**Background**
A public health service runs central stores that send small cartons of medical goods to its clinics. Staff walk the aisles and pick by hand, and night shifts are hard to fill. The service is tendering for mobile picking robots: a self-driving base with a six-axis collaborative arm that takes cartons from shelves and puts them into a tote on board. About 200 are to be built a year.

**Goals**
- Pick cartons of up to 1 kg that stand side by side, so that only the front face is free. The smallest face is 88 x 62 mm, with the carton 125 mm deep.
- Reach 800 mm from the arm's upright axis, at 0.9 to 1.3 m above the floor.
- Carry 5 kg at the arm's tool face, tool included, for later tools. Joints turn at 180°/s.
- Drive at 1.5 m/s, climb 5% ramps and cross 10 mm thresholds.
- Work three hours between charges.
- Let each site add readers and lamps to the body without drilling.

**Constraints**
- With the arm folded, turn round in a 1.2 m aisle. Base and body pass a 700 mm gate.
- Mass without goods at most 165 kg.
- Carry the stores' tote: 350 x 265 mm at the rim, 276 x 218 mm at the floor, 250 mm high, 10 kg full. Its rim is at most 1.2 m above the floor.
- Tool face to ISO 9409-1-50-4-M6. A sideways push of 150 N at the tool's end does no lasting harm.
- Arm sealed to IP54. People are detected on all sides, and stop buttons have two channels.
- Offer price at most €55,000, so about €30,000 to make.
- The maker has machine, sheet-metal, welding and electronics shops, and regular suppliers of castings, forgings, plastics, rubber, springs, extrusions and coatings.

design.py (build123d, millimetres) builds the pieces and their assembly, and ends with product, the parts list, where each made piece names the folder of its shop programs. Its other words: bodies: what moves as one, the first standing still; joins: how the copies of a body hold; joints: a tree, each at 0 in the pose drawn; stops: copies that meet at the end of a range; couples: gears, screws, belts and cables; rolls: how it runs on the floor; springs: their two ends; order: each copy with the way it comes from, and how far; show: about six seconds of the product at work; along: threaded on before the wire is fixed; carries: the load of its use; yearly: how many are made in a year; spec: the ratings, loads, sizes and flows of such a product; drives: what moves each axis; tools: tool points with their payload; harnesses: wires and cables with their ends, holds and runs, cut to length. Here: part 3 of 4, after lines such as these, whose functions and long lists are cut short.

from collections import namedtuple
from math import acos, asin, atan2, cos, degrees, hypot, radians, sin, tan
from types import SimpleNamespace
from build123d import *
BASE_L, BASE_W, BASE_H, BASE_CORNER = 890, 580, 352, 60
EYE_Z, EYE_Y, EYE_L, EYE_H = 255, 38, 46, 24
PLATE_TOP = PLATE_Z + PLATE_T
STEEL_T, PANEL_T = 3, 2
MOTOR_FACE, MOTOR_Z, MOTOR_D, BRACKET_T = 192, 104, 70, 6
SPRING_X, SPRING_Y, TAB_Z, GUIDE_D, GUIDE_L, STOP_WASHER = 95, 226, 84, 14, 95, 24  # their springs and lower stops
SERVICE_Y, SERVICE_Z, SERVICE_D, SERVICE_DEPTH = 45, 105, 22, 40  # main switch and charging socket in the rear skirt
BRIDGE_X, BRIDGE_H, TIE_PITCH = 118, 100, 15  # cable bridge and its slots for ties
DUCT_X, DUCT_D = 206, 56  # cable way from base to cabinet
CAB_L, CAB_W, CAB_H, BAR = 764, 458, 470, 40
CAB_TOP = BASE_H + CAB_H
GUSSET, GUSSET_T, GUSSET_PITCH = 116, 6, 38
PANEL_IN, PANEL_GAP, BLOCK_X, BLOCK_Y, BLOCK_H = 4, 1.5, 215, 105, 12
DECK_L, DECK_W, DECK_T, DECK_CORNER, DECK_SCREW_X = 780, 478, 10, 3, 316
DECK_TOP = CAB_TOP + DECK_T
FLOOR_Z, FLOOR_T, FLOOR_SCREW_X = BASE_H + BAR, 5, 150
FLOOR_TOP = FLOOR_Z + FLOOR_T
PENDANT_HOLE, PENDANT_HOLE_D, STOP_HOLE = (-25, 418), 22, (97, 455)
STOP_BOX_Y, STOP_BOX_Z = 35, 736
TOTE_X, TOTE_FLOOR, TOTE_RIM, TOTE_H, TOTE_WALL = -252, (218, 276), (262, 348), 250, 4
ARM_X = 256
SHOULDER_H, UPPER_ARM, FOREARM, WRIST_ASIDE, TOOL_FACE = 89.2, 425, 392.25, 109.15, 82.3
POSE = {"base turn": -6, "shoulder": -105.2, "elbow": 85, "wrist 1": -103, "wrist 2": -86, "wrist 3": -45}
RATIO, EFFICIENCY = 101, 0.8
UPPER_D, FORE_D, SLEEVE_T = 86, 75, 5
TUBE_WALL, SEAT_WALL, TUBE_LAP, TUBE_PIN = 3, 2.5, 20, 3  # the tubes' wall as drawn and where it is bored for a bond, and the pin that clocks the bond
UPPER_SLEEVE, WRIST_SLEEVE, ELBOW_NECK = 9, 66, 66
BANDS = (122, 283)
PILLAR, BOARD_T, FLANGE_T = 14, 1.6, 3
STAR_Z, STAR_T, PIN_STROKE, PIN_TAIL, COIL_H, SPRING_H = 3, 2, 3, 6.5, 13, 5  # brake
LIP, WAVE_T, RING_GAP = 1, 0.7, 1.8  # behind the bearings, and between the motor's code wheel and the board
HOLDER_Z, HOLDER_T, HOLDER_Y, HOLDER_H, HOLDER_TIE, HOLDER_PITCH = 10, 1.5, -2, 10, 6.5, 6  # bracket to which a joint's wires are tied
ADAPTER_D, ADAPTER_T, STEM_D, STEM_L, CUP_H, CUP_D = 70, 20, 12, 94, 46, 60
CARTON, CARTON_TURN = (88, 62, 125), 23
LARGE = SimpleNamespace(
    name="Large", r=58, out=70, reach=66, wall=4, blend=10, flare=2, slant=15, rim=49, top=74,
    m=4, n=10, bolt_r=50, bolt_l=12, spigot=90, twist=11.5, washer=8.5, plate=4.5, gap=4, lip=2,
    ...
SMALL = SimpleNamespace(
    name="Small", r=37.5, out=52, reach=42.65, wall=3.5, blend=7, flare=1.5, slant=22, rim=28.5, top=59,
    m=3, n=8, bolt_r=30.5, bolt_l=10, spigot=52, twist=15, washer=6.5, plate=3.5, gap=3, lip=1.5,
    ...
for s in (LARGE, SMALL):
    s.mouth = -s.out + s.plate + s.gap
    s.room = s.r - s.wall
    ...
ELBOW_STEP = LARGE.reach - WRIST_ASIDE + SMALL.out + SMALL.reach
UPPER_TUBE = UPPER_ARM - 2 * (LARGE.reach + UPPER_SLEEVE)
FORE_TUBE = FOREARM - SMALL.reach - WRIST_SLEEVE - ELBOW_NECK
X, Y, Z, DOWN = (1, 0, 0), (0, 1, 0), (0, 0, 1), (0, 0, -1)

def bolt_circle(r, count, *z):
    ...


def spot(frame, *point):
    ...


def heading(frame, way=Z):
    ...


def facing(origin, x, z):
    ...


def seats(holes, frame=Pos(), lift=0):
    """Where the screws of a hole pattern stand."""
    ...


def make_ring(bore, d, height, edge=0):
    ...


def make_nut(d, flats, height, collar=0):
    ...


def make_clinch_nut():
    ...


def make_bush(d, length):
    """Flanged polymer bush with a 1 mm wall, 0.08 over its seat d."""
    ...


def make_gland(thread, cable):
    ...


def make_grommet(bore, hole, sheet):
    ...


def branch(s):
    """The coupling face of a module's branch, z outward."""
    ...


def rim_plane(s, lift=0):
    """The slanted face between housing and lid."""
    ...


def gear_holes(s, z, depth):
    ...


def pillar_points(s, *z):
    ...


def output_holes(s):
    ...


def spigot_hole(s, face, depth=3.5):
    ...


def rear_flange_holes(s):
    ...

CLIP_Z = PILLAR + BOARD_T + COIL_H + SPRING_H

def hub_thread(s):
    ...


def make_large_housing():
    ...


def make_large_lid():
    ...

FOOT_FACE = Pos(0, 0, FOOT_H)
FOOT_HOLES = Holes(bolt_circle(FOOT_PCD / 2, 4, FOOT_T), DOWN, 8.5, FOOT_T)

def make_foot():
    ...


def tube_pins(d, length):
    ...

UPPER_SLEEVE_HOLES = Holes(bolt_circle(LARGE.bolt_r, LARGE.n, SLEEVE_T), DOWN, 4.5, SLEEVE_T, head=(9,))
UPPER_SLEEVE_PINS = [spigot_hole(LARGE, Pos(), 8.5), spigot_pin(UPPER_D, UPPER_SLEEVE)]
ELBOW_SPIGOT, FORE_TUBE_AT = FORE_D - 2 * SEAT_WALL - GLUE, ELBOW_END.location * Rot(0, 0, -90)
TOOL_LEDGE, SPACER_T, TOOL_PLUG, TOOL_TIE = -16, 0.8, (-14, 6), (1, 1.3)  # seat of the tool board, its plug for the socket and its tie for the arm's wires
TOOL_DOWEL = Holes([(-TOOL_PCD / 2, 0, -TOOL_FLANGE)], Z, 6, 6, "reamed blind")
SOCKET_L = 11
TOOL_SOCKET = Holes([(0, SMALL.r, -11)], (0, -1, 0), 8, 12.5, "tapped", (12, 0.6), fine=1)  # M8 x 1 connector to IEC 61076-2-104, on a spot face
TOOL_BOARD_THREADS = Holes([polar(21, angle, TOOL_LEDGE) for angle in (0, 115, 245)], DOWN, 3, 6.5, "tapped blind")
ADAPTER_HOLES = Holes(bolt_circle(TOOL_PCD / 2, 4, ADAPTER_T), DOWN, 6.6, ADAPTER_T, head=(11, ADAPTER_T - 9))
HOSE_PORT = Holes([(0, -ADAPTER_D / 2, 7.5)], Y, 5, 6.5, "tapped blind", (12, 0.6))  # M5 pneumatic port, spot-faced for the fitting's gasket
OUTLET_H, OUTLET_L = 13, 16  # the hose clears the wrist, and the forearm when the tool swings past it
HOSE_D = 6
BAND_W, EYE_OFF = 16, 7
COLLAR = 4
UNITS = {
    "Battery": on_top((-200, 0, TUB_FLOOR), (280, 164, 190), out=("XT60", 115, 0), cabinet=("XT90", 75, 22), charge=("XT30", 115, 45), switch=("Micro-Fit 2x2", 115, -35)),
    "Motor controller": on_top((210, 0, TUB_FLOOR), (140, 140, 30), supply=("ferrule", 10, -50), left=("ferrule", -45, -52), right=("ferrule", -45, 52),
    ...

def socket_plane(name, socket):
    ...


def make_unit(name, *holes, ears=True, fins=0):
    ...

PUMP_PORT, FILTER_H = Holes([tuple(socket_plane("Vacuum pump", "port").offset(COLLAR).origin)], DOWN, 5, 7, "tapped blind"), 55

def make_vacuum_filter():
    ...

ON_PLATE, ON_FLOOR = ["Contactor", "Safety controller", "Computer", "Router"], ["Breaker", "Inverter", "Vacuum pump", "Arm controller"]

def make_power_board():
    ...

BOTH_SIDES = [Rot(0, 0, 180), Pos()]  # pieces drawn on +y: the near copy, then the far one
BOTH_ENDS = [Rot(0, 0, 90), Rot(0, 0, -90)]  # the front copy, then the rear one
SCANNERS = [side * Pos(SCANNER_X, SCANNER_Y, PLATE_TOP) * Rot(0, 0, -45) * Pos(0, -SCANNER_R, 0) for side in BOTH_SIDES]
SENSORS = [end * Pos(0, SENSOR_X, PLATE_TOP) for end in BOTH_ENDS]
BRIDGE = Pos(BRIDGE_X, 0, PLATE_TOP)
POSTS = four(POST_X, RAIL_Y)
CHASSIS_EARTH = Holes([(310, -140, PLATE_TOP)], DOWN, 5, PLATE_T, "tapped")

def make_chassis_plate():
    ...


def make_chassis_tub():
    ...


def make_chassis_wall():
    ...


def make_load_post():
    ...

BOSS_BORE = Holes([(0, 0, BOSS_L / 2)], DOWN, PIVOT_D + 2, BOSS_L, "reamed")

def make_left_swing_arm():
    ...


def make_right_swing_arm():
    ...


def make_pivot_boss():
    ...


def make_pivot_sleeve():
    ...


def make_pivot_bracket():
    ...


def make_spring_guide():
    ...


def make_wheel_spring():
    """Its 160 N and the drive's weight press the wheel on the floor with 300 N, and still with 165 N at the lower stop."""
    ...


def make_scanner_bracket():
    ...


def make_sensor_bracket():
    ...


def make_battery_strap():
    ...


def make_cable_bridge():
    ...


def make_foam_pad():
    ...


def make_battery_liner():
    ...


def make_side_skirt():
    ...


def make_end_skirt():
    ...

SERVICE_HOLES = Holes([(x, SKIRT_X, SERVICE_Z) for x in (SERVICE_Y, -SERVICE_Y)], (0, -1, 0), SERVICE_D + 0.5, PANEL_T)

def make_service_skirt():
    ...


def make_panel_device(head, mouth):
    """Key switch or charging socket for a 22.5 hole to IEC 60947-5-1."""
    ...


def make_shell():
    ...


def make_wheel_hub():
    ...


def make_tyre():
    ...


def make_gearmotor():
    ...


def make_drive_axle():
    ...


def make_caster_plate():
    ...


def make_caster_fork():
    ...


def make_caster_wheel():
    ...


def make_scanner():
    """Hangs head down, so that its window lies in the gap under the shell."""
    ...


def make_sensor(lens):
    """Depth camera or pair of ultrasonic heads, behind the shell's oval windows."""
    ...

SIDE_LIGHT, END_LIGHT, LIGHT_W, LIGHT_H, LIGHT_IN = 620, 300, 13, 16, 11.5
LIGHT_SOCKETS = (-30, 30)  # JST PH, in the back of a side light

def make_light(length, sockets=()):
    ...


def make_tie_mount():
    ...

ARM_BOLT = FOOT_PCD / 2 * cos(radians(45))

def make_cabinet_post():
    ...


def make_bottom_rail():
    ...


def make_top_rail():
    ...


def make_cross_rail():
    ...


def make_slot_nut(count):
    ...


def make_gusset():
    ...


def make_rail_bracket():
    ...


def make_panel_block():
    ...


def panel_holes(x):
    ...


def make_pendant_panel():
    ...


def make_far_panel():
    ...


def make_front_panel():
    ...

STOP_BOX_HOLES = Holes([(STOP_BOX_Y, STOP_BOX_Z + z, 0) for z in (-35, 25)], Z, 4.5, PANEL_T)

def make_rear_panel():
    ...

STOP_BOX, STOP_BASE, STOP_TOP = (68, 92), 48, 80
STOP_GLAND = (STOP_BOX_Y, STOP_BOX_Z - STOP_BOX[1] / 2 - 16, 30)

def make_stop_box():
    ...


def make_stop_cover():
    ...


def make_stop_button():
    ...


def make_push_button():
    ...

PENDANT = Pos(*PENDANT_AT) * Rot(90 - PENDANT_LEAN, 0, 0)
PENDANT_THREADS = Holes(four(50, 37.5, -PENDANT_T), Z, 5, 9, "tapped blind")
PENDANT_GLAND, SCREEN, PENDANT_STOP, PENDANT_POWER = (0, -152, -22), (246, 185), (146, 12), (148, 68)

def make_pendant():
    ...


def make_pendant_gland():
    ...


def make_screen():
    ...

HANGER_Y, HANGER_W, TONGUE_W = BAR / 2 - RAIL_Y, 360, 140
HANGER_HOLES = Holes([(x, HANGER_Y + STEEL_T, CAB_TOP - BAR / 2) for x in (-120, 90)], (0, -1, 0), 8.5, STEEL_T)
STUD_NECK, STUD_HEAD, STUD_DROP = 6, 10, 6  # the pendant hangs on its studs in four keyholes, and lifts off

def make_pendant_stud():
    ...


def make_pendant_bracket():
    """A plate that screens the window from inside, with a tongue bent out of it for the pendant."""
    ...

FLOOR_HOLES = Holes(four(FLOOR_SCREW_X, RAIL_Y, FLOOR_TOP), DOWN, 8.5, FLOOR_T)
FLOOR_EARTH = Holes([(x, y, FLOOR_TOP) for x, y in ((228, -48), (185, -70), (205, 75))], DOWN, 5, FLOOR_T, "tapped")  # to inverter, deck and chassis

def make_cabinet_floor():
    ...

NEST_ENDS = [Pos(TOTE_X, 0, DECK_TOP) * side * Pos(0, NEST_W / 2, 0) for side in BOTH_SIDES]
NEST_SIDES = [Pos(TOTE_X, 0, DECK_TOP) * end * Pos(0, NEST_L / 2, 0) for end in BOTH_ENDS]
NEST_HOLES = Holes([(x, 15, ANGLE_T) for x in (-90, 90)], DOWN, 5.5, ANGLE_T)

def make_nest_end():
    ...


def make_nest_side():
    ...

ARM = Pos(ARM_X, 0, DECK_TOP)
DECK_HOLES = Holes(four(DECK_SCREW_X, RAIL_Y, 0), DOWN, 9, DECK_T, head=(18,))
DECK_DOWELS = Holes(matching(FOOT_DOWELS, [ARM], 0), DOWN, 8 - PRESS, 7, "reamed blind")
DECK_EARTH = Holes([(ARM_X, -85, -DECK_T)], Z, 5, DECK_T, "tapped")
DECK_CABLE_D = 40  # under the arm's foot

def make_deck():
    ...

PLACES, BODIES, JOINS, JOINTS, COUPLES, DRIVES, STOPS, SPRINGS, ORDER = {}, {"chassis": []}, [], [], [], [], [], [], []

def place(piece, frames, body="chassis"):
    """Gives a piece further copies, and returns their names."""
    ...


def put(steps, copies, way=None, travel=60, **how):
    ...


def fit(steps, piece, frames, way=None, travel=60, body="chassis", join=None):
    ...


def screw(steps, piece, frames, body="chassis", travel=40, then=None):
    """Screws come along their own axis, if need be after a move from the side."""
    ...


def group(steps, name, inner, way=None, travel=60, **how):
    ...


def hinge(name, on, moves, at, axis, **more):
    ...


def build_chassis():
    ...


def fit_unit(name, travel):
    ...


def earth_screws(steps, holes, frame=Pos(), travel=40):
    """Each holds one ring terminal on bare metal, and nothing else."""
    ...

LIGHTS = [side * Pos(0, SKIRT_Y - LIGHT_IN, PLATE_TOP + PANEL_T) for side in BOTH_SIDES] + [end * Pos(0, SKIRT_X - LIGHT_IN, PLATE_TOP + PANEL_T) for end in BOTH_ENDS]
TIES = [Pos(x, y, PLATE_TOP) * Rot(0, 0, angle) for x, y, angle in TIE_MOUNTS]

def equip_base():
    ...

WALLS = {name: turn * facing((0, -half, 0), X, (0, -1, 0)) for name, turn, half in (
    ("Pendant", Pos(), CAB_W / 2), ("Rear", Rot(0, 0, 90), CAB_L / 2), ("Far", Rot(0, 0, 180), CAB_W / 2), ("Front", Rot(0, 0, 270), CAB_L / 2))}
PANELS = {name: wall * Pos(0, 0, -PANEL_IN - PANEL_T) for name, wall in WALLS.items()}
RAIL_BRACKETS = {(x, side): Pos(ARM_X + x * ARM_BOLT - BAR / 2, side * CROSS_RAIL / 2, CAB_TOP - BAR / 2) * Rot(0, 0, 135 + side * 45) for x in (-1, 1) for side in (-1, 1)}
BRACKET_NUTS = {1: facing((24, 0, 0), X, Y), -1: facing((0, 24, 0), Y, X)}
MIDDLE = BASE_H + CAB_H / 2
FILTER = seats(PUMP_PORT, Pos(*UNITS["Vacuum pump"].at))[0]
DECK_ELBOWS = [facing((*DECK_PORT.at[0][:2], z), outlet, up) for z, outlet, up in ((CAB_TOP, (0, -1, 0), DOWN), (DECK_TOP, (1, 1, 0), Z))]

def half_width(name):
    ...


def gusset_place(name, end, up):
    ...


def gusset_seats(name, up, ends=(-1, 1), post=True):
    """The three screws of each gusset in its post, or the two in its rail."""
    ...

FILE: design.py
def fit_rail(name, up):
    """One rail of a wall with the nuts and panel blocks that slide into it, and with its two gussets."""
    wall, half, steps = WALLS[name], half_width(name), []
    long, side, along = half == CAB_L / 2, round(heading(wall)[1]), heading(wall, X)
    level = wall * Pos(0, MIDDLE + up * (CAB_H - BAR) / 2, 0)
    axis = level * Pos(0, 0, -BAR / 2)
    fit(steps, ("Top rail" if up > 0 else "Bottom rail") if long else "Cross rail", axis * Rot(0, 90, 0))
    slid = place("Double slot nut", [level * Pos(end * (half - BAR / 2 - 1.5 * GUSSET_PITCH), 0, 0) for end in (-1, 1)])
    slid += place("Panel block", [axis * facing((end * (BLOCK_X if long else BLOCK_Y), -up * BAR / 2, 0), (up, 0, 0), (0, -up, 0)) for end in (-1, 1)])
    if long:
        nuts = [axis * facing((end * (DECK_SCREW_X if up > 0 else FLOOR_SCREW_X), BAR / 2, 0), X, Y) for end in (-1, 1)]
        if up > 0:
            nuts += [RAIL_BRACKETS[x, side] * BRACKET_NUTS[side] for x in (-1, 1)]
            nuts += [facing((x, HANGER_Y, z), X, Y) for x, _, z in HANGER_HOLES.at if name == "Pendant"]
        slid += place("Slot nut", nuts)
    put(steps, slid, along, 2 * half)
    fit(steps, "Gusset", [gusset_place(name, end, up) for end in (-1, 1)], heading(wall))
    screw(steps, "Gusset screw", gusset_seats(name, up, post=False))
    group(ORDER, f"{name.lower()} {'top' if up > 0 else 'bottom'} rail", steps, Z if long and up < 0 else heading(wall), 80)


def fit_panel(name):
    fit(ORDER, name + " panel", PANELS[name], heading(WALLS[name]))
    screw(ORDER, "Panel screw", seats(panel_holes(BLOCK_X if half_width(name) == CAB_L / 2 else BLOCK_Y), PANELS[name]))


def build_cabinet():
    """For work on the battery or under the shell, it lifts off as one after four bolts and four leads."""
    # Each profile is butted to the last and screwed before the next one comes. The slot nuts are set to a rule, and their spring balls keep them there.
    names = list(WALLS)
    for name in names[::2]:
        fit_rail(name, -1)
    fit(ORDER, "Cabinet washer", [Pos(*p, FLOOR_Z) for p in POSTS], Z)
    screw(ORDER, "Cabinet bolt", [Pos(*p, FLOOR_Z + 4) for p in POSTS], travel=70)
    for k, (name, following) in enumerate(zip(names, names[1:] + names[:1])):
        steps, sides = [], ((name, 1), (following, -1))
        fit(steps, "Cabinet post", Pos(*spot(WALLS[name], half_width(name) - BAR / 2, MIDDLE, -BAR / 2)))
        fit(steps, "Triple slot nut", [WALLS[wall] * Pos(end * (half_width(wall) - BAR / 2), MIDDLE + up * ((CAB_H - BAR) / 2 - GUSSET_PITCH), 0) * Rot(0, 0, 90)
                                       for wall, end in sides for up in (-1, 1)], Z, CAB_H)
        group(ORDER, f"{name.lower()} post", steps, Z, 150)
        wall, end = sides[k % 2]
        screw(ORDER, "Gusset screw", gusset_seats(wall, -1, [end]))
    for name in names[1::2]:
        fit_rail(name, -1)
        screw(ORDER, "Gusset screw", gusset_seats(name, -1))
    fit(ORDER, "Cabinet floor", Pos(), Z, CAB_H)
    screw(ORDER, "Floor screw", seats(FLOOR_HOLES))
    earth_screws(ORDER, FLOOR_EARTH)
    fit(ORDER, "Duct grommet", Pos(DUCT_X, 0, FLOOR_Z), Z)
    for name in names:
        fit_rail(name, 1)
        screw(ORDER, "Gusset screw", gusset_seats(name, 1))
        if name != "Far":  # that side stays open until the arm and the hose are plugged in
            fit_panel(name)
    fit(ORDER, "Pendant grommet", PANELS["Pendant"] * Pos(*PENDANT_HOLE), (0, -1, 0))
    entry = PANELS["Rear"] * Pos(*STOP_HOLE)
    screw(ORDER, "Stop cable gland", [entry * Pos(0, 0, PANEL_T)])
    screw(ORDER, "Stop gland nut", [entry * Rot(180, 0, 0)], travel=70, then=(0, 0, CAB_H))
    put(ORDER, place("Pendant bracket", Pos()), path=[[0, 120, 0], [0, 0, 400]])
    screw(ORDER, "Hanger screw", seats(HANGER_HOLES))
    # The buttons of pendant and stop box are drawn fast to their cases
    steps = []
    pendant = put(steps, place("Pendant", PENDANT) + place("Screen", PENDANT) + place("Pendant stop button", PENDANT * Pos(*PENDANT_STOP, 2))
                  + place("Power button", PENDANT * Pos(*PENDANT_POWER)) + place("Pendant gland", PENDANT * facing(PENDANT_GLAND, X, Y)))
    screw(steps, "Pendant stud", seats(PENDANT_THREADS, PENDANT))
    group(ORDER, "pendant", steps, path=[heading(PENDANT, (0, STUD_DROP, 0)), heading(PENDANT, (0, 0, 120))])
    JOINS.append([pendant, "Pendant bracket-1", "rests"])
    rear = PANELS["Rear"]
    put(ORDER, place("Stop box", rear) + place("Stop cover", rear) + place("Stop button", rear * Pos(STOP_BOX_Y, STOP_BOX_Z + 22, STOP_TOP + 12))
        + place("Reset button", rear * Pos(STOP_BOX_Y, STOP_BOX_Z - 22, STOP_TOP)), X)
    screw(ORDER, "Unit screw", seats(STOP_BOX_HOLES, rear), travel=70, then=(0, 0, CAB_H))
    for name in ON_FLOOR:
        fit_unit(name, CAB_H)
    screw(ORDER, "Vacuum filter", [FILTER], travel=CAB_H)
    for x in (-1, 1):
        steps, at = [], Pos(ARM_X + x * ARM_BOLT, 0, CAB_TOP)
        fit(steps, "Cross rail", at * Pos(0, 0, -BAR / 2) * Rot(90, 0, 0))
        fit(steps, "Slot nut", [frame for side in (-1, 1) for frame in (at * facing((0, side * ARM_BOLT, 0), Y, Z), RAIL_BRACKETS[x, side] * BRACKET_NUTS[-side])], Y, CAB_W)
        fit(steps, "Rail bracket", [RAIL_BRACKETS[x, side] for side in (-1, 1)], (-1, 0, 0))
        screw(steps, "Gusset screw", [RAIL_BRACKETS[x, side] * BRACKET_NUTS[-side] * Pos(0, 0, 6) for side in (-1, 1)])
        group(ORDER, "inner arm rail" if x < 0 else "outer arm rail", steps, Z)
        for side in (-1, 1):
            screw(ORDER, "Gusset screw", [RAIL_BRACKETS[x, side] * BRACKET_NUTS[side] * Pos(0, 0, 6)])
    top, steps = Pos(0, 0, DECK_TOP), []
    deck = fit(steps, "Deck", top)
    fit(steps, "Foot dowel", seats(DECK_DOWELS, top, -DECK_DOWELS.depth), Z, join=(deck, "press"))
    earth_screws(steps, DECK_EARTH, top)
    fit(steps, "Deck grommet", Pos(ARM_X, 0, CAB_TOP), Z)
    for elbow in DECK_ELBOWS:
        screw(steps, "Hose fitting", [elbow])
    fit(steps, "Nest end", NEST_ENDS, Z)
    fit(steps, "Nest side", NEST_SIDES, Z)
    screw(steps, "Panel screw", [seat for at in NEST_ENDS + NEST_SIDES for seat in seats(NEST_HOLES, at)])
    group(ORDER, "deck", steps, Z)
    screw(ORDER, "Deck screw", seats(DECK_HOLES, top))


def mounted_on(s, face):
    """The output frame of a module that is coupled to this face."""
    return face * Pos(0, 0, s.out)


def carried_by(output):
    """The frame of the wrist module whose branch is coupled to this output."""
    return output * Pos(0, 0, -SMALL.out) * branch(SMALL).inverse()


OUT_1 = mounted_on(LARGE, ARM * FOOT_FACE)
AT_1 = OUT_1 * Rot(0, 0, POSE["base turn"] - 90)
OUT_2 = mounted_on(LARGE, AT_1 * branch(LARGE))
AT_2 = OUT_2 * Rot(0, 0, POSE["shoulder"] - 90)
AT_3 = AT_2 * Pos(UPPER_ARM, 0, 0) * Rot(0, 0, 180)
OUT_3 = AT_3 * Rot(0, 0, POSE["elbow"] - 180)
ELBOW = OUT_3 * Pos(0, 0, -LARGE.out)
AT_4 = ELBOW * Pos(FOREARM, 0, -ELBOW_STEP) * Rot(0, 180, 0)
OUT_4 = AT_4 * Rot(0, 0, 90 - POSE["wrist 1"])
AT_5 = carried_by(OUT_4)
OUT_5 = AT_5 * Rot(0, 0, 180 - POSE["wrist 2"])
AT_6 = carried_by(OUT_5)
OUT_6 = AT_6 * Rot(0, 0, -POSE["wrist 3"])
TOOL = OUT_6 * Pos(0, 0, -TOOL_FACE) * Rot(180, 0, 0)
CUP = TOOL * Pos(0, 0, ADAPTER_T + STEM_L)
PORT = TOOL * facing(HOSE_PORT.at[0], DOWN, (0, -1, 0)) * Pos(0, 0, -HOSE_PORT.head[1]) * Rot(0, 0, 15)  # the elbows swivel with the hose, and are drawn in one place
# sense: the joint's axis along (1) or against (-1) the module's z; house and driven: the links of its housing and its output
Joint = namedtuple("Joint", "name s at out house driven sense")
AXES = [Joint("base turn", LARGE, AT_1, OUT_1, "shoulder link", "chassis", 1), Joint("shoulder", LARGE, AT_2, OUT_2, "upper arm", "shoulder link", 1),
        Joint("elbow", LARGE, AT_3, OUT_3, "upper arm", "forearm", 1), Joint("wrist 1", SMALL, AT_4, OUT_4, "forearm", "wrist 1 link", -1),
        Joint("wrist 2", SMALL, AT_5, OUT_5, "wrist 1 link", "wrist 2 link", -1), Joint("wrist 3", SMALL, AT_6, OUT_6, "wrist 2 link", "tool", -1)]
UPPER_BANDS = [AT_2 * Pos(x, 0, 0) * Rot(0, 90, 0) * Rot(0, 0, turn) for x, turn in zip(BANDS, (-10, -36))]
FORE_BANDS = [ELBOW * Pos(x, 0, -ELBOW_STEP) * Rot(0, 90, 0) * Rot(0, 0, -36) for x in BANDS]


def build_module(j):
    """One joint as it is built on the bench, without its lid."""
    s, at, size, steps = j.s, j.at, j.s.name + " ", []
    up, down, fast, slip, pin = heading(at), heading(at, DOWN), j.name + " rotor", j.name + " clutch", j.name + " brake"
    level = lambda z: at * Pos(0, 0, z)
    house = fit(steps, size + "housing", at, body=j.house)
    coils = fit(steps, size + "stator", at, down, 90, j.house, (house, "glue"))
    rear = fit(steps, size + "rear flange", at, up, 60, j.house)
    screw(steps, "Board pillar", seats(rear_flange_holes(s), at), j.house, 60)
    fit(steps, size + "wave washer", level(s.floor - LIP - WAVE_T), down, 100, j.house)

    spindle, mount = [], []
    shaft = fit(spindle, size + "motor shaft", at, body=fast)
    magnets = fit(spindle, size + "rotor", at, down, 60, fast, (shaft, "glue"))
    fixed, floating = (place(size + "bearing inner ring", level(z), fast) + place(size + "bearing outer ring", level(z), j.house) for z in s.bearing_z)
    front = fit(mount, size + "front flange", at, body=j.house)
    put(mount, fixed, up)  # pressed by its outer ring
    fit(mount, size + "snap ring", level(s.snap_z), up, 30, j.house, (front, "snap"))
    put(spindle, floating, up)
    group(spindle, j.name + " front bearing", mount, down)  # pressed by its inner ring, through the flange
    JOINS.extend([[fixed[1], front, "press"], [fixed[0], shaft, "press"], [floating[0], shaft, "press"]])
    group(steps, fast, spindle, down, 110)
    # Brake hub and wave generator are each pressed on with the shaft's other end on an anvil.
    fit(steps, size + "brake hub", level(s.floor), up, 60, fast, (shaft, "press"))
    gear = place(size + "wave generator", level(s.gear_back - s.gear_t), fast) + place(size + "flexspline", j.out, j.driven) + place(size + "circular spline", at, j.house)
    JOINS.append([put(steps, gear, down), shaft, "press"])
    screw(steps, size + "gear screw", seats(gear_holes(s, s.gear_back - s.gear_t, 0), at), j.house, 60)
    output = []
    flange = fit(output, size + "output flange", j.out, body=j.driven)
    fit(output, size + "cable tube", level(s.gear_face), up, 20, j.driven, (flange, "glue"))
    fit(output, size + "wire bush", level(s.gear_face - s.plate) * Rot(180, 0, 0), down, 30, j.driven, (flange, "press"))
    group(steps, j.name + " output", output, down, 120)
    screw(steps, size + "output screw", seats(output_holes(s), j.out), j.driven)

    star = fit(steps, size + "star wheel", level(s.floor + STAR_Z), up, 60, slip)
    discs = fit(steps, size + "disc spring", level(s.floor + STAR_Z + STAR_T), up, 60, fast)
    fit(steps, size + "circlip", level(s.clip_z), up, 60, fast, (shaft, "snap"))
    fit(steps, size + "motor encoder ring", level(s.ring_z[0]), up, 60, fast, (shaft, "glue"))
    electronics, brake = [], at * Pos(-s.pin_r, 0, s.floor)
    board = fit(electronics, size + "drive board", level(s.board), body=j.house)
    fit(electronics, size + "tail bush", level(s.board), down, 20, j.house, (board, "snap"))
    solenoid = place("Solenoid", brake * Pos(0, 0, PILLAR), j.house) + place("Plunger", brake, pin)
    put(electronics, solenoid, up)
    screw(electronics, "Solenoid nut", [brake * Pos(0, 0, PILLAR) * Rot(180, 0, 30)], j.house)
    spring = fit(electronics, "Brake spring", brake * Pos(0, 0, CLIP_Z - SPRING_H), up, 20, j.house)
    fit(electronics, "Plunger clip", brake * Pos(0, 0, CLIP_Z), heading(at, (-1, 0, 0)), 40, pin)
    catch = fit(electronics, "Brake pin", brake, down, 20, pin, (solenoid[1], "press"))
    group(steps, j.name + " board", electronics, up)
    magnet = level(s.magnet) * Rot(0, 0, 210)  # its screw faces the low side of the rim
    fit(steps, size + "output encoder ring", magnet, up, 40, j.driven)
    screw(steps, "Holder pillar", [at * Pos(*p) for p in pillar_points(s, s.board + BOARD_T)], j.house)
    screw(steps, "Hub screw", seats(hub_thread(s), magnet), j.driven, 60)
    fit(steps, size + "wire holder", level(s.holder), up, 40, j.house)
    screw(steps, size + "lid pillar", [at * Pos(*p) for p in pillar_points(s, s.holder + HOLDER_T)], j.house)

    axis, housing_turns = heading(at, (0, 0, j.sense)), j in AXES[:2]
    on, moves = (j.driven, j.house) if housing_turns else (j.house, j.driven)
    # Each joint turns 360 degrees each way from its zero; the controller keeps the arm off itself, the deck and the tote.
    hinge(j.name, on, moves, spot(at, 0, 0, 0), axis, range=[-360 - POSE[j.name], 360 - POSE[j.name]])
    hinge(fast, j.house, fast, spot(at, 0, 0, 0), axis)
    hinge(slip, fast, slip, spot(at, 0, 0, s.floor + STAR_Z + STAR_T / 2), axis, holds_by=[discs, star])  # slips when the brake pin catches at speed
    COUPLES.append({"follows": fast, "drive": j.name, "ratio": RATIO if housing_turns else -RATIO, "between": gear[:2], "unit": True})
    DRIVES.append({"joint": j.name, "by": [coils, magnets], "rated": min(int(s.motor_nm * RATIO * EFFICIENCY), s.gear_nm), "peak": s.peak_nm, "speed": 180, "brake": True})
    JOINTS.append({"name": pin, "type": "slide", "on": j.house, "moves": pin, "at": spot(brake, 0, 0, PILLAR + 6), "axis": up, "range": [0, PIN_STROKE]})
    STOPS.extend([{"joint": pin, "at": 0, "between": [catch, rear]}, {"joint": pin, "at": PIN_STROKE, "between": solenoid[::-1]}])
    SPRINGS.append({"copy": spring, "from": [j.house, spot(brake, 0, 0, CLIP_Z - SPRING_H)], "to": [pin, spot(brake, 0, 0, CLIP_Z)]})
    DRIVES.append({"joint": pin, "by": solenoid, "rated": 2, "peak": 4, "speed": 100})
    return steps


def coupling_screws(steps, s, output, body):
    # They go in two turns short of tight, and a thin spanner tightens them through the seam after the twist
    screw(steps, s.name + " coupling screw", [output * Pos(*p) for p in bolt_circle(s.bolt_r, s.n, s.plate - s.out)], body)


def couple(steps, name, inner, s, output, side, screws_on, rings_on):
    """Twists a group onto a keyhole coupling, from the flange's side (1) or the screws' side (-1), then pins and seals the seam."""
    group(steps, name, inner, heading(output, (0, 0, side)), 40, turn={"at": spot(output, 0, 0, 0), "axis": heading(output), "angle": -side * s.twist})
    screw(steps, "Alignment screw", seats(spigot_hole(s, Pos(0, 0, -s.out)), output, 10), screws_on)
    # Both are closed rings that are stretched over the housing and slid into the seam
    rings = [put(steps, place(s.name + ring, output * Pos(0, 0, s.seam[0] + 0.3), rings_on), in_place="opened") for ring in (" slide ring", " flat ring")]
    JOINS.append([rings[1], rings[0], "press"])  # the rubber grips by its stretch, and lies between two shoulders


def pin_tube(steps, tube, frame, pins, body):
    """The pins go in while the glue is wet, and set the link's two axes parallel."""
    fit(steps, "Tube pin", seats(pins, frame, -2 * TUBE_WALL), heading(frame, X), 20, body, (tube, "press"))

def build_arm():
    fit(ORDER, "Foot", ARM, Z)
    screw(ORDER, "Foot bolt", seats(FOOT_HOLES, ARM))
    modules = [build_module(j) for j in AXES]
    for j, steps in zip(AXES[:2], modules):
        coupling_screws(ORDER, LARGE, j.out, j.driven)
        couple(ORDER, j.name + " joint", steps, LARGE, j.out, 1, j.driven, j.house)

    steps, ends = [], [AT_2 * branch(LARGE), AT_3 * branch(LARGE)]
    root = ends[0] * Pos(0, 0, UPPER_SLEEVE)
    tube = fit(steps, "Upper tube", root, body="upper arm")
    fit(steps, "Upper hose band", UPPER_BANDS, heading(ends[0]), UPPER_TUBE, "upper arm", (tube, "clamp"))
    for end in ends:
        fit(steps, "Upper sleeve", end, heading(end, DOWN), 40, "upper arm", (tube, "glue"))
    pin_tube(steps, tube, root, tube_pins(UPPER_D, UPPER_TUBE), "upper arm")
    for name, inner, end in zip(("upper tube", "elbow joint"), (steps, modules[2]), ends):
        group(ORDER, name, inner, heading(ends[0]))
        screw(ORDER, "Alignment screw", seats(UPPER_SLEEVE_PINS[0], end, 10), "upper arm")
        for seat, p in zip(seats(UPPER_SLEEVE_HOLES, end), bolt_circle(150, LARGE.n, 0)):
            screw(ORDER, "Sleeve screw", [seat], "upper arm", 25, then=heading(end, p))

    steps, along, wrist = [], heading(ELBOW, X), AT_4 * branch(SMALL)
    elbow = fit(steps, "Elbow", ELBOW, body="forearm")
    tube = fit(steps, "Forearm tube", ELBOW * FORE_TUBE_AT, along, 40, "forearm", (elbow, "glue"))
    fit(steps, "Wrist sleeve", wrist, along, 40, "forearm", (tube, "glue"))
    pin_tube(steps, tube, ELBOW * FORE_TUBE_AT, tube_pins(FORE_D, FORE_TUBE), "forearm")
    fit(steps, "Forearm hose band", FORE_BANDS, along, FOREARM, "forearm", (tube, "clamp"))
    coupling_screws(steps, LARGE, OUT_3, "forearm")
    couple(ORDER, "forearm kit", steps, LARGE, OUT_3, -1, "forearm", "upper arm")
    for j, steps, output, rings_on in zip(AXES[3:], modules[3:], (mounted_on(SMALL, wrist), OUT_4, OUT_5), ("forearm", "forearm", "wrist 1 link")):
        coupling_screws(steps, SMALL, output, j.house)
        couple(ORDER, j.name + " joint", steps, SMALL, output, -1, j.house, rings_on)

    steps, face = [], OUT_6 * Pos(0, 0, -SMALL.out)
    flange = fit(steps, "Tool flange", face, body="tool")
    screw(steps, "Board spacer", seats(TOOL_BOARD_THREADS, face), "tool")
    fit(steps, "Tool board", face * Pos(0, 0, TOOL_LEDGE + SPACER_T), heading(face), 40, "tool")
    screw(steps, "Board screw", seats(TOOL_BOARD_THREADS, face, SPACER_T + BOARD_T), "tool")
    screw(steps, "Tool socket", seats(TOOL_SOCKET, face), "tool")
    coupling_screws(steps, SMALL, OUT_6, "tool")
    couple(ORDER, "tool flange", steps, SMALL, OUT_6, -1, "tool", "wrist 2 link")
    for j in AXES:
        fit(ORDER, j.s.name + " lid seal", j.at * rim_plane(j.s).location, heading(j.at), 50, j.house)
        fit(ORDER, j.s.name + " lid", j.at, heading(j.at), 50, j.house)
        screw(ORDER, "Lid screw", [j.at * Pos(*p) for p in pillar_points(j.s, j.s.boss + 2.5)], j.house)

    steps, out = [], heading(TOOL)
    adapter = fit(steps, "Tool adapter", TOOL, body="tool")
    fit(steps, "Tool dowel", seats(TOOL_DOWEL, face, -5), heading(TOOL, DOWN), 30, "tool", (adapter, "press"))
    group(ORDER, "tool adapter", steps, out, 30)
    screw(ORDER, "Motor screw", seats(ADAPTER_HOLES, TOOL), "tool")
    screw(ORDER, "Hose fitting", [PORT], "tool")
    steps, root = [], TOOL * Pos(0, 0, ADAPTER_T)
    fit(steps, "Tool stem", root, body="tool")
    fit(steps, "Stem nut", root, heading(TOOL, DOWN), 30, "tool")
    group(ORDER, "tool stem", steps, out, 30)
    put(ORDER, place("Cup fitting", CUP, "tool") + place("Suction cup", CUP, "tool"), out)


def load_up():
    at = Pos(TOTE_X, 0, DECK_TOP)
    tote = put(ORDER, place("Tote", at) + place("Tote handle", [at * side for side in BOTH_SIDES]), path=[[0, 0, 40], [0, -450, 0]])
    JOINS.append([tote, "Deck-1", "rests"])
    fit(ORDER, "Carton", CUP * Pos(0, 0, CUP_H) * Rot(0, 0, CARTON_TURN), heading(TOOL), 30, "tool")  # only the cup's vacuum, 135 N, makes it one with the tool


build_chassis()
equip_base()
build_cabinet()
build_arm()
fit_panel("Far")
load_up()


# ---------------------------------------------------------------- wiring
# 24 V, from the battery's 30 A outlet: over the power board to two contactors in series and the motor controller (22 A), and through self-resetting fuses to
#   the computer (2 A), the safety controller with scanners, contactor coils and wheel brakes (2 A), the router (0.3 A) and the light strips (1 A).
#   The main switch in the rear skirt works the battery's remote input, and resets its fuses; the socket beside it takes 10 A from the charger.
# 24 V, from the battery's 40 A outlet: through the cabinet's 32 A breaker to the inverter, which takes 28 A for 550 W at 22 V. Base and arm never move together.
# 5 V, from the computer's USB sockets, 1 A: depth camera and ultrasonic sensor.
# 230 V, from the inverter, 2.4 A: the arm controller, which gives 48 V 10 A to the arm, 24 V to the vacuum pump and 12 V to the pendant; its chopper takes the
#   joints' braking energy from 52 V up. It is earthed by its cord; cabinet floor, deck and chassis each have an earth wire on screws of its own.
# Each joint's drive board takes 48 V and the RS-485 bus from the joint before; it feeds the motor's three leads (large 11 A, 14.3 A at peak torque; small 2 A, 2.8 A),
#   and carries the motor's optical encoder, the output's magnetic one and the brake's solenoid. The elbow's board feeds the wrists through a 3 A fuse.
# 24 V, from the tool board, 0.6 A: the tool socket, with two outputs, two digital and two analogue inputs.
# The motor controller feeds each wheel motor by two leads, and reads one half of its twin encoder. The safety controller reads the other half, and holds the brake off.
# Both stop buttons go on two channels to the arm controller, which drops the 48 V. On its safety link, or on a scanner's trip, the safety controller lets both wheel brakes
#   fall in, takes the torque off on two channels and drops both contactors; it starts again only if both mirror contacts have closed.
FREE_LENGTHS = {
    "Battery lead": [170], "Main switch lead": [350, 240], "Charging lead": [350, 240], "Drive feed": [185], "Contactor link": [120], "Switched drive feed": [265],
    "Computer feed": [120], "Safety feed": [130], "Router feed": [120], "Light data": [170], "Contactor 1 coil": [250], "Contactor 2 coil": [140],
    "Torque-off link": [260, 225], "Motor controller link": [215, 195],
    "Computer network": [195], "Safety network": [200, 315], "Camera cable": [320], "Ultrasonic cable": [200, 340], "Front scanner cable": [280],
    "Rear scanner cable": [205, 190, 395], "Side light-1 lead": [75, 145], "Side light-2 lead": [75, 145], "End light-1 lead": [140, 320],
    "End light-2 lead": [140, 250], "Wheel motor leads": [160], "Wheel encoder leads": [160], "Left brake leads": [275, 290], "Right brake leads": [285, 280],
    "Cabinet feed": [290, 405], "Inverter feed": [225], "Mains lead": [165], "Arm network": [495], "Arm safety link": [255, 430],
    "Stop cable": [390, 240], "Inverter earth": [100], "Deck earth": [245, 275], "Chassis earth": [405], "Pump lead": [135], "Pendant cable": [3520, 205],
    "Arm supply": [330, 41], "Shoulder link wires": [39, 210, 41], "Upper arm wires": [39, 440, 39], "Forearm wires": [60, 570, 31],
    "Wrist 1 wires": [32, 160, 31], "Wrist 2 wires": [32, 160, 31], "Tool wires": [32, 120, 7], "Tool socket leads": [31],
    "Large motor leads": [45, 38], "Small motor leads": [45, 25], "Pump hose": [320], "Vacuum hose": [830, 165, 420, 162, 800],
}
HARNESSES = []
BASE_WIRED, CABINET_WIRED = "@skirt 4", "Arm controller-1"


def socket(unit, name, copy=1):
    mouth = PLACES[unit][copy - 1] * socket_plane(unit, name).offset(COLLAR).location
    kind = UNITS[unit].sockets[name][0]
    return {"on": f"{unit}-{copy}", "by": kind, "at": spot(mouth, 0, 0, 0), "out": heading(mouth), "row": heading(mouth, X), **({"pitch": 9} if kind == "ferrule" else {"keyed": "by label"})}


def lead(copy, frame, at, out, **more):
    return {"on": copy, "by": "lead", "at": spot(frame, *at), "out": heading(frame, out), **more}


def header(ref, board="Power board-1", **more):
    return {"board": board, "ref": ref, **more}


def tie(k, d):
    return {"tie": f"Tie mount-{k + 1}", "at": spot(TIES[k], 0, 13, 7.2 + d / 2), "along": heading(TIES[k], X)}


def on_bridge(web, d):
    return {"tie": "Cable bridge-1", "at": spot(BRIDGE, 0, (web + 0.5) * TIE_PITCH, BRIDGE_H + PANEL_T + 0.2 + d / 2), "along": X}


def ring(number, at, out, up=Z):
    return {"on": f"Earth screw-{number}", "by": "ring M5", "at": at, "out": out, "row": up}


def wires(size, amps, *nets, kind="silicone"):
    """Each net: name, pin at the first end, pin at the second, colour."""
    return [[net, f"a.{a}", f"b.{b}", f"{size} {colour} {kind}", amps] for net, a, b, colour in nets]


def in_turn(nets, colours):
    return [(net, k, k, colour) for k, (net, colour) in enumerate(zip(nets.split(), colours.split()), 1)]


def cable(kind, d, amps, nets=()):
    cores = {"cores": [[net, str(a), str(b), colour, amps] for net, a, b, colour in nets]} if nets else {"amps": amps}
    return {"kind": kind, "d": d, "from": "a", "to": "b", **cores}


def harness(name, after, a, way, b, conductors, cut_as=None, **run):
    """One run from end a to end b, by points and holds."""
    lengths, holds = iter(FREE_LENGTHS[cut_as or name]), {}
    via = ["a", next(lengths)]
    for point in way:
        if isinstance(point, dict):
            holds[f"hold {len(holds) + 1}"] = point
            via += [f"hold {len(holds)}", next(lengths)]
        else:
            via.append(list(point))
    HARNESSES.append({"name": name, "after": after, "ends": {"a": a, "b": b}, "holds": holds, "runs": [{"via": [*via, "b"], **run}],
                      **({"cables": [conductors]} if isinstance(conductors, dict) else {"wires": conductors})})


def supply_pair(net, size, amps, plus=(1, 1), **kind):
    return wires(size, amps, (net, *plus, "red"), ("GND", 3 - plus[0], 3 - plus[1], "black"), **kind)


USB, PATCH = cable("USB cable", 4, 0.5), cable("Cat6 slim patch cable", 4, 0.1)
CORES = "brown blue white green yellow grey pink red"


def wire_base():
    switch, inlet = seats(SERVICE_HOLES, BOTH_ENDS[1])
    for name, a, way, b, conductors in (
            ("Battery lead", socket("Battery", "out"), [(-48, 0, 295)], header("J1"), supply_pair("+24V", "AWG12", 27.5, (2, 2))),
            ("Main switch lead", lead("Main switch-1", switch, (0, 0, -SERVICE_DEPTH), DOWN), [(335, -40, 135), (270, -22, 225), on_bridge(-2, 3.3), (-20, -30, 300)],
             socket("Battery", "switch"), wires("AWG22", 0.01, *in_turn("ON ON_RETURN", CORES))),
            ("Charging lead", lead("Charging socket-1", inlet, (0, 0, -SERVICE_DEPTH), DOWN), [(335, 42, 135), (270, 35, 225), on_bridge(2, 5.8), (-20, 43, 300)],
             socket("Battery", "charge"), supply_pair("CHARGE", "AWG16", 10, (1, 2))),
            ("Drive feed", header("J2", keyed="by label"), [(68, -80, 275)], socket("Contactor", "line", 2), supply_pair("+24V", "AWG12", 22, (2, 1))),
            ("Contactor link", socket("Contactor", "load", 2), [(139, -131, 272)], socket("Contactor", "line"), supply_pair("DRIVES", "AWG12", 22)),
            ("Switched drive feed", socket("Contactor", "load"), [(215, -90, 268), (220, -50, 190)], socket("Motor controller", "supply"), supply_pair("DRIVES_ON", "AWG12", 22)),
            ("Computer feed", header("J4"), [(-15, 87, 250)], socket("Computer", "supply"), supply_pair("COMPUTER", "AWG20", 2)),
            ("Safety feed", header("J5"), [(-20, -89, 258)], socket("Safety controller", "supply"), supply_pair("SAFETY", "AWG20", 2)),
            ("Router feed", header("J6"), [(78, 92, 232)], socket("Router", "supply"), supply_pair("ROUTER", "AWG22", 0.3)),
            ("Light data", header("J11"), [(4, 68, 235), (-18, 92, 268)], socket("Computer", "lights"), wires("AWG24", 0.01, *in_turn("DATA GND", "green black"))),
            *((f"Contactor {k} coil", socket("Safety controller", f"coil_{k}"), [crown], socket("Contactor", "coil", k),
               wires("AWG22", 0.3, *in_turn(f"COIL{k} GND MIRROR{k} MIRROR{k}_RETURN", CORES))) for k, crown in ((1, (72, -185, 280)), (2, (22, -159, 272)))),
            ("Torque-off link", socket("Safety controller", "enable"), [(5, -100, 305), on_bridge(-4, 3.6), (180, -35, 225)], socket("Motor controller", "enable"),
             wires("AWG24", 0.02, *in_turn("STO1 STO1_RETURN STO2 STO2_RETURN", CORES))),
            ("Motor controller link", socket("Motor controller", "usb"), [(205, 62, 200), on_bridge(4, 4), (25, 118, 292)], socket("Computer", "motors"), USB),
            ("Computer network", socket("Computer", "net"), [(46, 163, 285)], socket("Router", "computer"), PATCH),
            ("Safety network", socket("Router", "safety"), [(160, 95, 285), (160, 40, 285), on_bridge(1, 4), (25, -8, 310), (-60, -90, 300)], socket("Safety controller", "net"), PATCH),
            ("Camera cable", lead("Depth camera-1", SENSORS[0], (55, 0, EYE_Z - PLATE_TOP), (0, -1, 0)), [(-280, 80, 275), (-150, 124, 285)], socket("Computer", "camera"), USB),
            ("Ultrasonic cable", lead("Ultrasonic sensor-1", SENSORS[1], (-55, 0, EYE_Z - PLATE_TOP), (0, -1, 0)), [(325, 105, 210), tie(5, 4), (150, 188, 235), (25, 189, 283)],
             socket("Computer", "sonar"), USB)):
        harness(name, BASE_WIRED, a, way, b, conductors, **({"cover": "braid"} if isinstance(conductors, list) and len(conductors) > 3 else {}))
    for k, (end, way) in enumerate((("front", [(-270, -165, 290), (-160, -172, 282)]), ("rear", [(300, 130, 235), tie(4, 5), (178, 90, 205), (160, 62, 255), on_bridge(3, 5), (40, 20, 322), (-85, -105, 318)]))):
        harness(end.title() + " scanner cable", BASE_WIRED, lead(f"Scanner-{k + 1}", SCANNERS[k], (0, 0, 124), (0, -1, 0)), way, socket("Safety controller", end),
                cable("6x0.25 cable", 5, 0.3, in_turn("SAFETY GND OSSD1 OSSD2 DATA_A DATA_B", CORES)))
    for k, (copy, x, plug, way) in enumerate((("Side light-1", LIGHT_SOCKETS[0], "J7", [(36, -95, 205)]), ("Side light-2", LIGHT_SOCKETS[1], "J8", [(34, 95, 205)]),
                                              ("End light-1", -97, "J9", [(-200, -95, 172), (-90, -93, 175), (-10, -76, 205)]), ("End light-2", 100, "J10", [(180, -100, 172), (85, -80, 205)]))):
        plugged = {"by": "JST PH 3", "row": X} if x in LIGHT_SOCKETS else {}  # a side skirt comes off with its light
        harness(copy + " lead", BASE_WIRED, lead(copy, LIGHTS[k], (x, -LIGHT_W / 2, LIGHT_H / 2), (0, -1, 0), **plugged), [tie(k, 3), *way], header(plug, keyed="by length and label"),
                wires("AWG24", 0.25, *in_turn(f"LIGHTS DATA{k + 1} GND", "red green black")))
    for k, (side, y) in enumerate((("left", -1), ("right", 1)), 1):
        harness(side.title() + " motor leads", BASE_WIRED, lead(f"Gearmotor-{k}", Pos(), (MOTOR_D / 2, 56 * y, MOTOR_Z), X, row=Y), [(135, 53 * y, 125)], socket("Motor controller", side),
                wires("AWG14", 11, *in_turn(f"M{k}_PLUS M{k}_MINUS", "red black")), cut_as="Wheel motor leads")
        harness(side.title() + " encoder leads", BASE_WIRED, lead(f"Gearmotor-{k}", Pos(), (30, 28 * y, MOTOR_Z), X, row=Y), [(140, 22 * y, 122)], socket("Motor controller", side + "_encoder"),
                wires("AWG24", 0.05, *in_turn(f"+5V GND A{k} B{k}", CORES)), cut_as="Wheel encoder leads")
        harness(side.title() + " brake leads", BASE_WIRED, lead(f"Gearmotor-{k}", Pos(), (30, 17 * y, MOTOR_Z), X, row=Y),
                [(100, 10 * y, 122), (140, 14 * y - 10, 175), (150, 15 * y - 22, 245), on_bridge(y - 2, 4.4), (10, 20 * y - 70, 315)], socket("Safety controller", side),
                wires("AWG24", 0.3, *in_turn(f"BRAKE{k} BRAKE{k}_RETURN +5V_SAFE GND SAFE_A{k} SAFE_B{k}", CORES)), cover="braid")


def wire_cabinet():
    duct = lambda x, y: [(DUCT_X + x, y, BASE_H), (DUCT_X + x, y, FLOOR_TOP)]
    threaded = lambda end: {**end, "fitted_in_place": True}
    early = lambda end: {**end, "after": BASE_WIRED}  # plugged before the shell goes on
    channels = in_turn("STOP1 STOP1_RETURN STOP2 STOP2_RETURN RESET RESET_RETURN", CORES)
    gland = {"by": "Stop cable gland-1", "at": spot(PANELS["Rear"], *STOP_HOLE, 10), "along": X}
    # Three metres of the pendant's cable stand in loose turns behind the panel, and are drawn out and fed back by hand
    store = [(-60 - 135 * sin(radians(30 * k)), -175 + 0.7 * k, PENDANT_HOLE[1] + 135 * (1 - cos(radians(30 * k)))) for k in range(43)]
    anchor = {"by": "tape", "on": "Arm controller-1", "at": (147, -UNITS["Arm controller"].size[1] / 2 - 4.1, store[-1][2]), "along": X}
    earth = [["PE", "a.1", "b.1", "2.5 mm2 green-yellow"]]
    clip = lambda y, z, d: {"by": "tape", "on": "Arm controller-1", "at": (socket("Arm controller", "net")["at"][0] - COLLAR + d / 2 + 0.1, y, z), "along": Z}
    for name, a, way, b, conductors in (
            ("Cabinet feed", early(socket("Battery", "cabinet")), [(-85, 20, 315), (30, 12, 290), on_bridge(0, 10.6), (195, -8, 295), *duct(5, -12), (217, -45, 490), (222, -85, 512)],
             socket("Breaker", "line"), supply_pair("CABINET", "AWG10", 28, (2, 1))),
            ("Inverter feed", socket("Breaker", "load"), [(232, -158, 550), (262, -120, 595)], socket("Inverter", "supply"), supply_pair("INVERTER", "AWG10", 28)),
            ("Mains lead", socket("Inverter", "mains"), [(272, 68, 670)], socket("Arm controller", "mains"), cable("3x0.75 mains cable", 6.5, 2.4, in_turn("L PE N", "brown green-yellow blue"))),
            ("Arm network", early(socket("Router", "arm")), [(180, 100, 290), *duct(-6, 14), (225, 35, 540)], socket("Arm controller", "net"), PATCH),
            ("Arm safety link", early(socket("Safety controller", "arm")), [(0, -135, 300), on_bridge(-5, 5), (178, -40, 305), *duct(-13, -5), (215, -35, 540)], socket("Arm controller", "safety"),
             cable("8x0.14 cable", 5, 0.05, in_turn("IN1 IN1_RETURN IN2 IN2_RETURN OUT1 OUT1_RETURN OUT2 OUT2_RETURN", CORES))),
            ("Stop cable", lead("Stop box-1", PANELS["Rear"], STOP_GLAND, (0, -1, 0)),
             [(434, 35, 625), (481, 45, 586), (512, 62, 521), (500, 80, 465), (455, 93, 447), gland, (310, 97, 452), (240, 97, 490)],
             threaded(socket("Arm controller", "stop")), cable("6x0.25 grey cable", 5, 0.05, channels)),
            ("Inverter earth", lead("Inverter-1", Pos(*UNITS["Inverter"].at), (-36, -65, 65), (-1, 0, 0)), [(232, -80, 450), (228, -84, 415)], ring(2, FLOOR_EARTH.at[0], (0, -1, 0)), earth),
            ("Deck earth", ring(3, FLOOR_EARTH.at[1], (0, -1, 0)), [(182, -105, 420), (170, -112, 500), clip(-112, 620, 3.7), (195, -118, 725), (250, -122, 770), (ARM_X, -118, 808)],
             ring(5, (*DECK_EARTH.at[0][:2], CAB_TOP), (0, -1, 0), DOWN), earth),
            ("Chassis earth", early(ring(1, CHASSIS_EARTH.at[0], Y)), [(305, -95, 185), (240, -15, 285), *duct(12, 6), (212, 25, 425)], ring(4, FLOOR_EARTH.at[2], (0, -1, 0)), earth),
            ("Pump lead", socket("Arm controller", "pump"), [(218, 125, 542)], socket("Vacuum pump", "supply"), wires("AWG22", 0.7, *in_turn("PUMP GND RELEASE VACUUM_OK", CORES))),
            ("Pendant cable", lead("Pendant-1", PENDANT, PENDANT_GLAND, (0, -1, 0)),
             [(-12, -332, 445), (-18, -300, 412), spot(PANELS["Pendant"], *PENDANT_HOLE, 0), *store, anchor, (235, -138, 688), (258, -105, 688)],
             socket("Arm controller", "pendant"), cable("8x0.25 black cable", 8, 0.8, in_turn("+12V GND LINK_A LINK_B STOP1 STOP1_RETURN STOP2 STOP2_RETURN", CORES)))):
        harness(name, CABINET_WIRED, a, way, b, conductors)


def on_holder(j, what, d):
    """A tie on the comb of a joint's wire holder, for a bundle d across; the motor's leads lie on its other face."""
    s, y = j.s, HOLDER_Y - HOLDER_T - 0.1 - d / 2 if what == "motor" else HOLDER_Y + 0.1 + d / 2
    return {"tie": f"{s.name} wire holder-{AXES.index(j) % 3 + 1}", "at": spot(j.at, s.ties[what], y, s.holder + HOLDER_TIE), "along": heading(j.at)}


def through_tube(j, d):
    """From a joint's output flange along its axis, and over to the plug on its board."""
    s = j.s
    return [*(spot(j.at, 0, 0, z) for z in (s.gear_face - s.plate, 0)), on_holder(j, "tube", d), spot(j.at, 0, s.tube_plug[1] / 2, s.loop_z)]


def through_window(j, d):
    """From a joint's branch up past the motor, and over to the plug on its board."""
    s, x = j.s, j.s.room - 3.5
    return [spot(j.at, x + 3, 1, 7), spot(j.at, x, 3, s.floor + 3), on_holder(j, "window", d), spot(j.at, (s.ties["window"] + s.window_plug[0]) / 2, s.window_plug[1] / 2, s.loop_z)]


def wire_arm():
    """Each run is tied on both sides of its joint. Its fine-stranded wires lie loose in a braid, and only the bus pair is twisted."""
    board = lambda k, ref, **more: header(ref, f"{AXES[k].s.name} drive board-{k % 3 + 1}", fitted_in_place=True, **more)
    tube = lambda k, d: (board(k, "J2", keyed="both bus plugs are alike in function"), through_tube(AXES[k], d))
    window = lambda k, d: (board(k, "J1", keyed="both bus plugs are alike in function"), through_window(AXES[k], d))
    wrists = (board(2, "J5"), [*through_tube(AXES[2], 3.6), spot(AT_3, 0, LARGE.tube_plug[1], LARGE.loop_z - 1)])
    flange = OUT_6 * Pos(0, 0, -SMALL.out)
    controller = (socket("Arm controller", "arm"), [(ARM_X, 0, CAB_TOP - BAR), (ARM_X - 10, 0, 700)])
    tool = (header("J1", "Tool board-1", after="Tool socket-1"),
            [{"tie": "Tool board-1", "at": spot(flange, *TOOL_TIE, TOOL_LEDGE + SPACER_T + BOARD_T + 1.8), "along": heading(flange, X), "after": "Tool socket-1"}])
    forearm = [spot(ELBOW, *p) for p in ((0, 0, -10), (ELBOW_NECK, 0, -ELBOW_STEP), (FOREARM - 70, 0, -ELBOW_STEP))]
    for name, after, (a, out), between, (b, into), power, bus, amps in (
            ("Arm supply", "@base turn joint", controller, [], tube(0, 4.6), "AWG16", "AWG22", 10),
            ("Shoulder link wires", "@shoulder joint", window(0, 4.6), [], tube(1, 4.6), "AWG16", "AWG22", 10),
            ("Upper arm wires", "@elbow joint", window(1, 4.2), [spot(AT_2, x, 0, 0) for x in (100, UPPER_ARM - 100)], window(2, 4.2), "AWG18", "AWG22", 6),
            ("Forearm wires", "@wrist 1 joint", wrists, forearm, window(3, 3.6), "AWG22", "AWG26", 2.5),
            ("Wrist 1 wires", "@wrist 2 joint", tube(3, 2.8), [], window(4, 2.8), "AWG24", "AWG26", 2),
            ("Wrist 2 wires", "@wrist 3 joint", tube(4, 2.8), [], window(5, 2.8), "AWG24", "AWG26", 1.2),
            ("Tool wires", "@tool flange", tube(5, 2.6), [], tool, "AWG26", "AWG28", 0.4)):
        harness(name, after, a, [*out[::-1], *between, *into], b, supply_pair("WRISTS>+48V" if a is wrists[0] else "+48V", power, amps, kind="flex PTFE")
                + wires(bus, 0.05, ("BUS_A", 3, 3, "white"), ("BUS_B", 4, 4, "orange"), kind="flex PTFE"), cover="braid")
    harness("Tool socket leads", "Tool socket-1", lead("Tool socket-1", seats(TOOL_SOCKET, flange)[0], (0, 0, -SOCKET_L), DOWN), [spot(flange, -3, 17, -7), spot(flange, -9, 11, -2)],
            header("J2", "Tool board-1", fitted_in_place=True),
            [[net, f"a.{k}", f"b.{k}", f"AWG28 {colour} PTFE", 0.6] for net, k, _, colour in in_turn("AI2 AI3 DI1 DI0 +24V DO1 DO0 GND", "white brown green yellow grey pink blue red")])
    for k, j in enumerate(AXES):
        s, (size, d) = j.s, ("AWG16", 4.4) if j.s is LARGE else ("AWG24", 2.2)
        way = [spot(j.at, s.room - 7, -4, s.board), on_holder(j, "motor", d), spot(j.at, (s.ties["motor"] + s.motor_plug[0]) / 2, s.motor_plug[1] / 2 - 2, s.loop_z - 1)]
        harness(j.name.capitalize() + " motor leads", f"{s.name} lid pillar-{(k % 3 + 1) * len(s.pillars)}",
                lead(f"{s.name} stator-{k % 3 + 1}", j.at, (s.lead_r, 0, s.stator_z[1]), Z, row=heading(j.at, Y)), way, board(k, "J3"),
                wires(size, s.amps, *in_turn("U V W", "red white black"), kind="flex PTFE"), cut_as=s.name + " motor leads")


def lay_hose():
    """The four bands grip the hose, and leave it three free loops: one that lies on the deck for base and shoulder, one at the elbow, and one over the wrists."""
    # Each loop is cut for its joints' whole travel, and so stands wider than picking alone needs; with two joints near their limits it bends tighter than is good for it
    clips = [{"by": f"{link} hose band-{k}", "at": spot(band, d / 2 + EYE_OFF, 0, 0), "along": heading(band)}
             for link, d, frames in (("Upper", UPPER_D, UPPER_BANDS), ("Forearm", FORE_D, FORE_BANDS)) for k, band in enumerate(frames, 1)]
    below, above, tool = ({"on": f"Hose fitting-{k}", "by": "fitting", "at": spot(at, OUTLET_L, 0, OUTLET_H), "out": heading(at, X)} for k, at in enumerate(PLACES["Hose fitting"], 1))
    hose = cable("blue PU hose 6x4", HOSE_D, 0)
    harness("Pump hose", "@deck", {"on": "Vacuum filter-1", "by": "fitting", "at": spot(FILTER, 0, 0, FILTER_H), "out": Z}, [(ARM_X, 95, 660), (ARM_X, 45, 770)], below, hose)
    harness("Vacuum hose", "Suction cup-1", above,
            [(295, 200, 840), (225, 265, 838), (130, 215, 845), (120, 110, 885), (185, 25, 1010), (255, -55, 1000), *clips[:2],
             (400, -65, 1265), (435, 15, 1320), (365, 40, 1380), *clips[2:],
             (20, 85, 1485), (-60, 195, 1510), (-120, 230, 1580), (-135, 140, 1630), (-130, 30, 1580)], tool, hose)


wire_base()
wire_cabinet()
wire_arm()
lay_hose()


def copies(piece, shape):
    return [frame * shape for frame in PLACES[piece]]


if __name__ == "__main__":
    assembly = Compound(children=[
        *copies("Chassis plate", make_chassis_plate()),  # Chassis plate
        *copies("Chassis tub", make_chassis_tub()),  # Chassis tub
        *copies("Chassis wall", make_chassis_wall()),  # Chassis wall
        *copies("Load post", make_load_post()),  # Load post
        *copies("Left swing arm", make_left_swing_arm()),  # Left swing arm
        *copies("Right swing arm", make_right_swing_arm()),  # Right swing arm
        *copies("Pivot boss", make_pivot_boss()),  # Pivot boss
        *copies("Pivot bracket", make_pivot_bracket()),  # Pivot bracket
        *copies("Scanner bracket", make_scanner_bracket()),  # Scanner bracket
        *copies("Sensor bracket", make_sensor_bracket()),  # Sensor bracket
        *copies("Battery strap", make_battery_strap()),  # Battery strap
        *copies("Cable bridge", make_cable_bridge()),  # Cable bridge
        *copies("Pivot sleeve", make_pivot_sleeve()),  # Pivot sleeve
        *copies("Spring guide", make_spring_guide()),  # Spring guide
        *copies("Wheel spring", make_wheel_spring()),  # Wheel spring
        *copies("Foam pad", make_foam_pad()),  # Foam pad
        *copies("Battery liner", make_battery_liner()),  # Battery liner
        *copies("Pivot bush", make_bush(BOSS_BORE.d, 12)),  # Pivot bush
        *copies("Pivot nut", make_nut(10, 16, 8.4, 3)),  # Pivot nut
        *copies("Stop washer", make_ring(8.4, STOP_WASHER, 2)),  # Stop washer
        *copies("Clinch nut", make_clinch_nut()),  # Clinch nut
        *copies("Main switch", make_panel_device(12, (8, 2.5))),  # Main switch
        *copies("Charging socket", make_panel_device(5, (16, 16))),  # Charging socket
        *copies("Device nut", make_nut(SERVICE_D, 27, 5)),  # Device nut
        *copies("Service skirt", make_service_skirt()),  # Service skirt
        *copies("Side skirt", make_side_skirt()),  # Side skirt
        *copies("End skirt", make_end_skirt()),  # End skirt
        *copies("Shell", make_shell()),  # Shell
        *copies("Wheel hub", make_wheel_hub()),  # Wheel hub
        *copies("Tyre", make_tyre()),  # Tyre
        *copies("Gearmotor", make_gearmotor()),  # Gearmotor
        *copies("Drive axle", make_drive_axle()),  # Drive axle
        *copies("Caster plate", make_caster_plate()),  # Caster plate
        *copies("Caster fork", make_caster_fork()),  # Caster fork
        *copies("Caster wheel", make_caster_wheel()),  # Caster wheel
        *copies("Battery", make_unit("Battery", ears=False)),  # Battery
        *copies("Motor controller", make_unit("Motor controller", fins=12)),  # Motor controller
        *copies("Contactor", make_unit("Contactor")),  # Contactor
        *copies("Safety controller", make_unit("Safety controller")),  # Safety controller
        *copies("Computer", make_unit("Computer", fins=14)),  # Computer
        *copies("Router", make_unit("Router")),  # Router
        *copies("Breaker", make_unit("Breaker")),  # Breaker
        *copies("Inverter", make_unit("Inverter", fins=6)),  # Inverter
        *copies("Vacuum pump", make_unit("Vacuum pump", PUMP_PORT)),  # Vacuum pump
        *copies("Arm controller", make_unit("Arm controller", fins=24)),  # Arm controller
        *copies("Vacuum filter", make_vacuum_filter()),  # Vacuum filter
        *copies("Scanner", make_scanner()),  # Scanner
        *copies("Depth camera", make_sensor(12)),  # Depth camera
        *copies("Ultrasonic sensor", make_sensor(18)),  # Ultrasonic sensor
        *copies("Side light", make_light(SIDE_LIGHT, LIGHT_SOCKETS)),  # Side light
        *copies("End light", make_light(END_LIGHT)),  # End light
        *copies("Tie mount", make_tie_mount()),  # Tie mount
        *copies("Power board", make_power_board()),  # Power board
        *copies("Cabinet post", make_cabinet_post()),  # Cabinet post
        *copies("Bottom rail", make_bottom_rail()),  # Bottom rail
        *copies("Top rail", make_top_rail()),  # Top rail
        *copies("Cross rail", make_cross_rail()),  # Cross rail
        *copies("Rail bracket", make_rail_bracket()),  # Rail bracket
        *copies("Nest end", make_nest_end()),  # Nest end
        *copies("Nest side", make_nest_side()),  # Nest side
        *copies("Gusset", make_gusset()),  # Gusset
        *copies("Pendant panel", make_pendant_panel()),  # Pendant panel
        *copies("Rear panel", make_rear_panel()),  # Rear panel
        *copies("Far panel", make_far_panel()),  # Far panel
        *copies("Front panel", make_front_panel()),  # Front panel
        *copies("Cabinet floor", make_cabinet_floor()),  # Cabinet floor
        *copies("Pendant bracket", make_pendant_bracket()),  # Pendant bracket
        *copies("Deck", make_deck()),  # Deck
        *copies("Slot nut", make_slot_nut(1)),  # Slot nut
        *copies("Double slot nut", make_slot_nut(2)),  # Double slot nut
        *copies("Triple slot nut", make_slot_nut(3)),  # Triple slot nut
        *copies("Panel block", make_panel_block()),  # Panel block
        *copies("Duct grommet", make_grommet(DUCT_D - 6, DUCT_D, FLOOR_T)),  # Duct grommet
        *copies("Deck grommet", make_grommet(DECK_CABLE_D - 6, DECK_CABLE_D, DECK_T)),  # Deck grommet
        *copies("Pendant grommet", make_grommet(PENDANT_HOLE_D - 4, PENDANT_HOLE_D, PANEL_T)),  # Pendant grommet
        *copies("Pendant stud", make_pendant_stud()),  # Pendant stud
        *copies("Stop cable gland", make_gland(12, 5)),  # Stop cable gland
        *copies("Stop gland nut", make_nut(12, 18, 5)),  # Stop gland nut
        *copies("Pendant", make_pendant()),  # Pendant
        *copies("Screen", make_screen()),  # Screen
        *copies("Pendant stop button", make_stop_button()),  # Pendant stop button
        *copies("Power button", make_push_button()),  # Power button
        *copies("Pendant gland", make_pendant_gland()),  # Pendant gland
        *copies("Stop box", make_stop_box()),  # Stop box
        *copies("Stop cover", make_stop_cover()),  # Stop cover
        *copies("Stop button", make_stop_button()),  # Stop button
        *copies("Reset button", make_push_button()),  # Reset button
        *copies("Foot", make_foot()),  # Foot
        *copies("Large housing", make_large_housing()),  # Large housing
        *copies("Large lid", make_large_lid()),  # Large lid
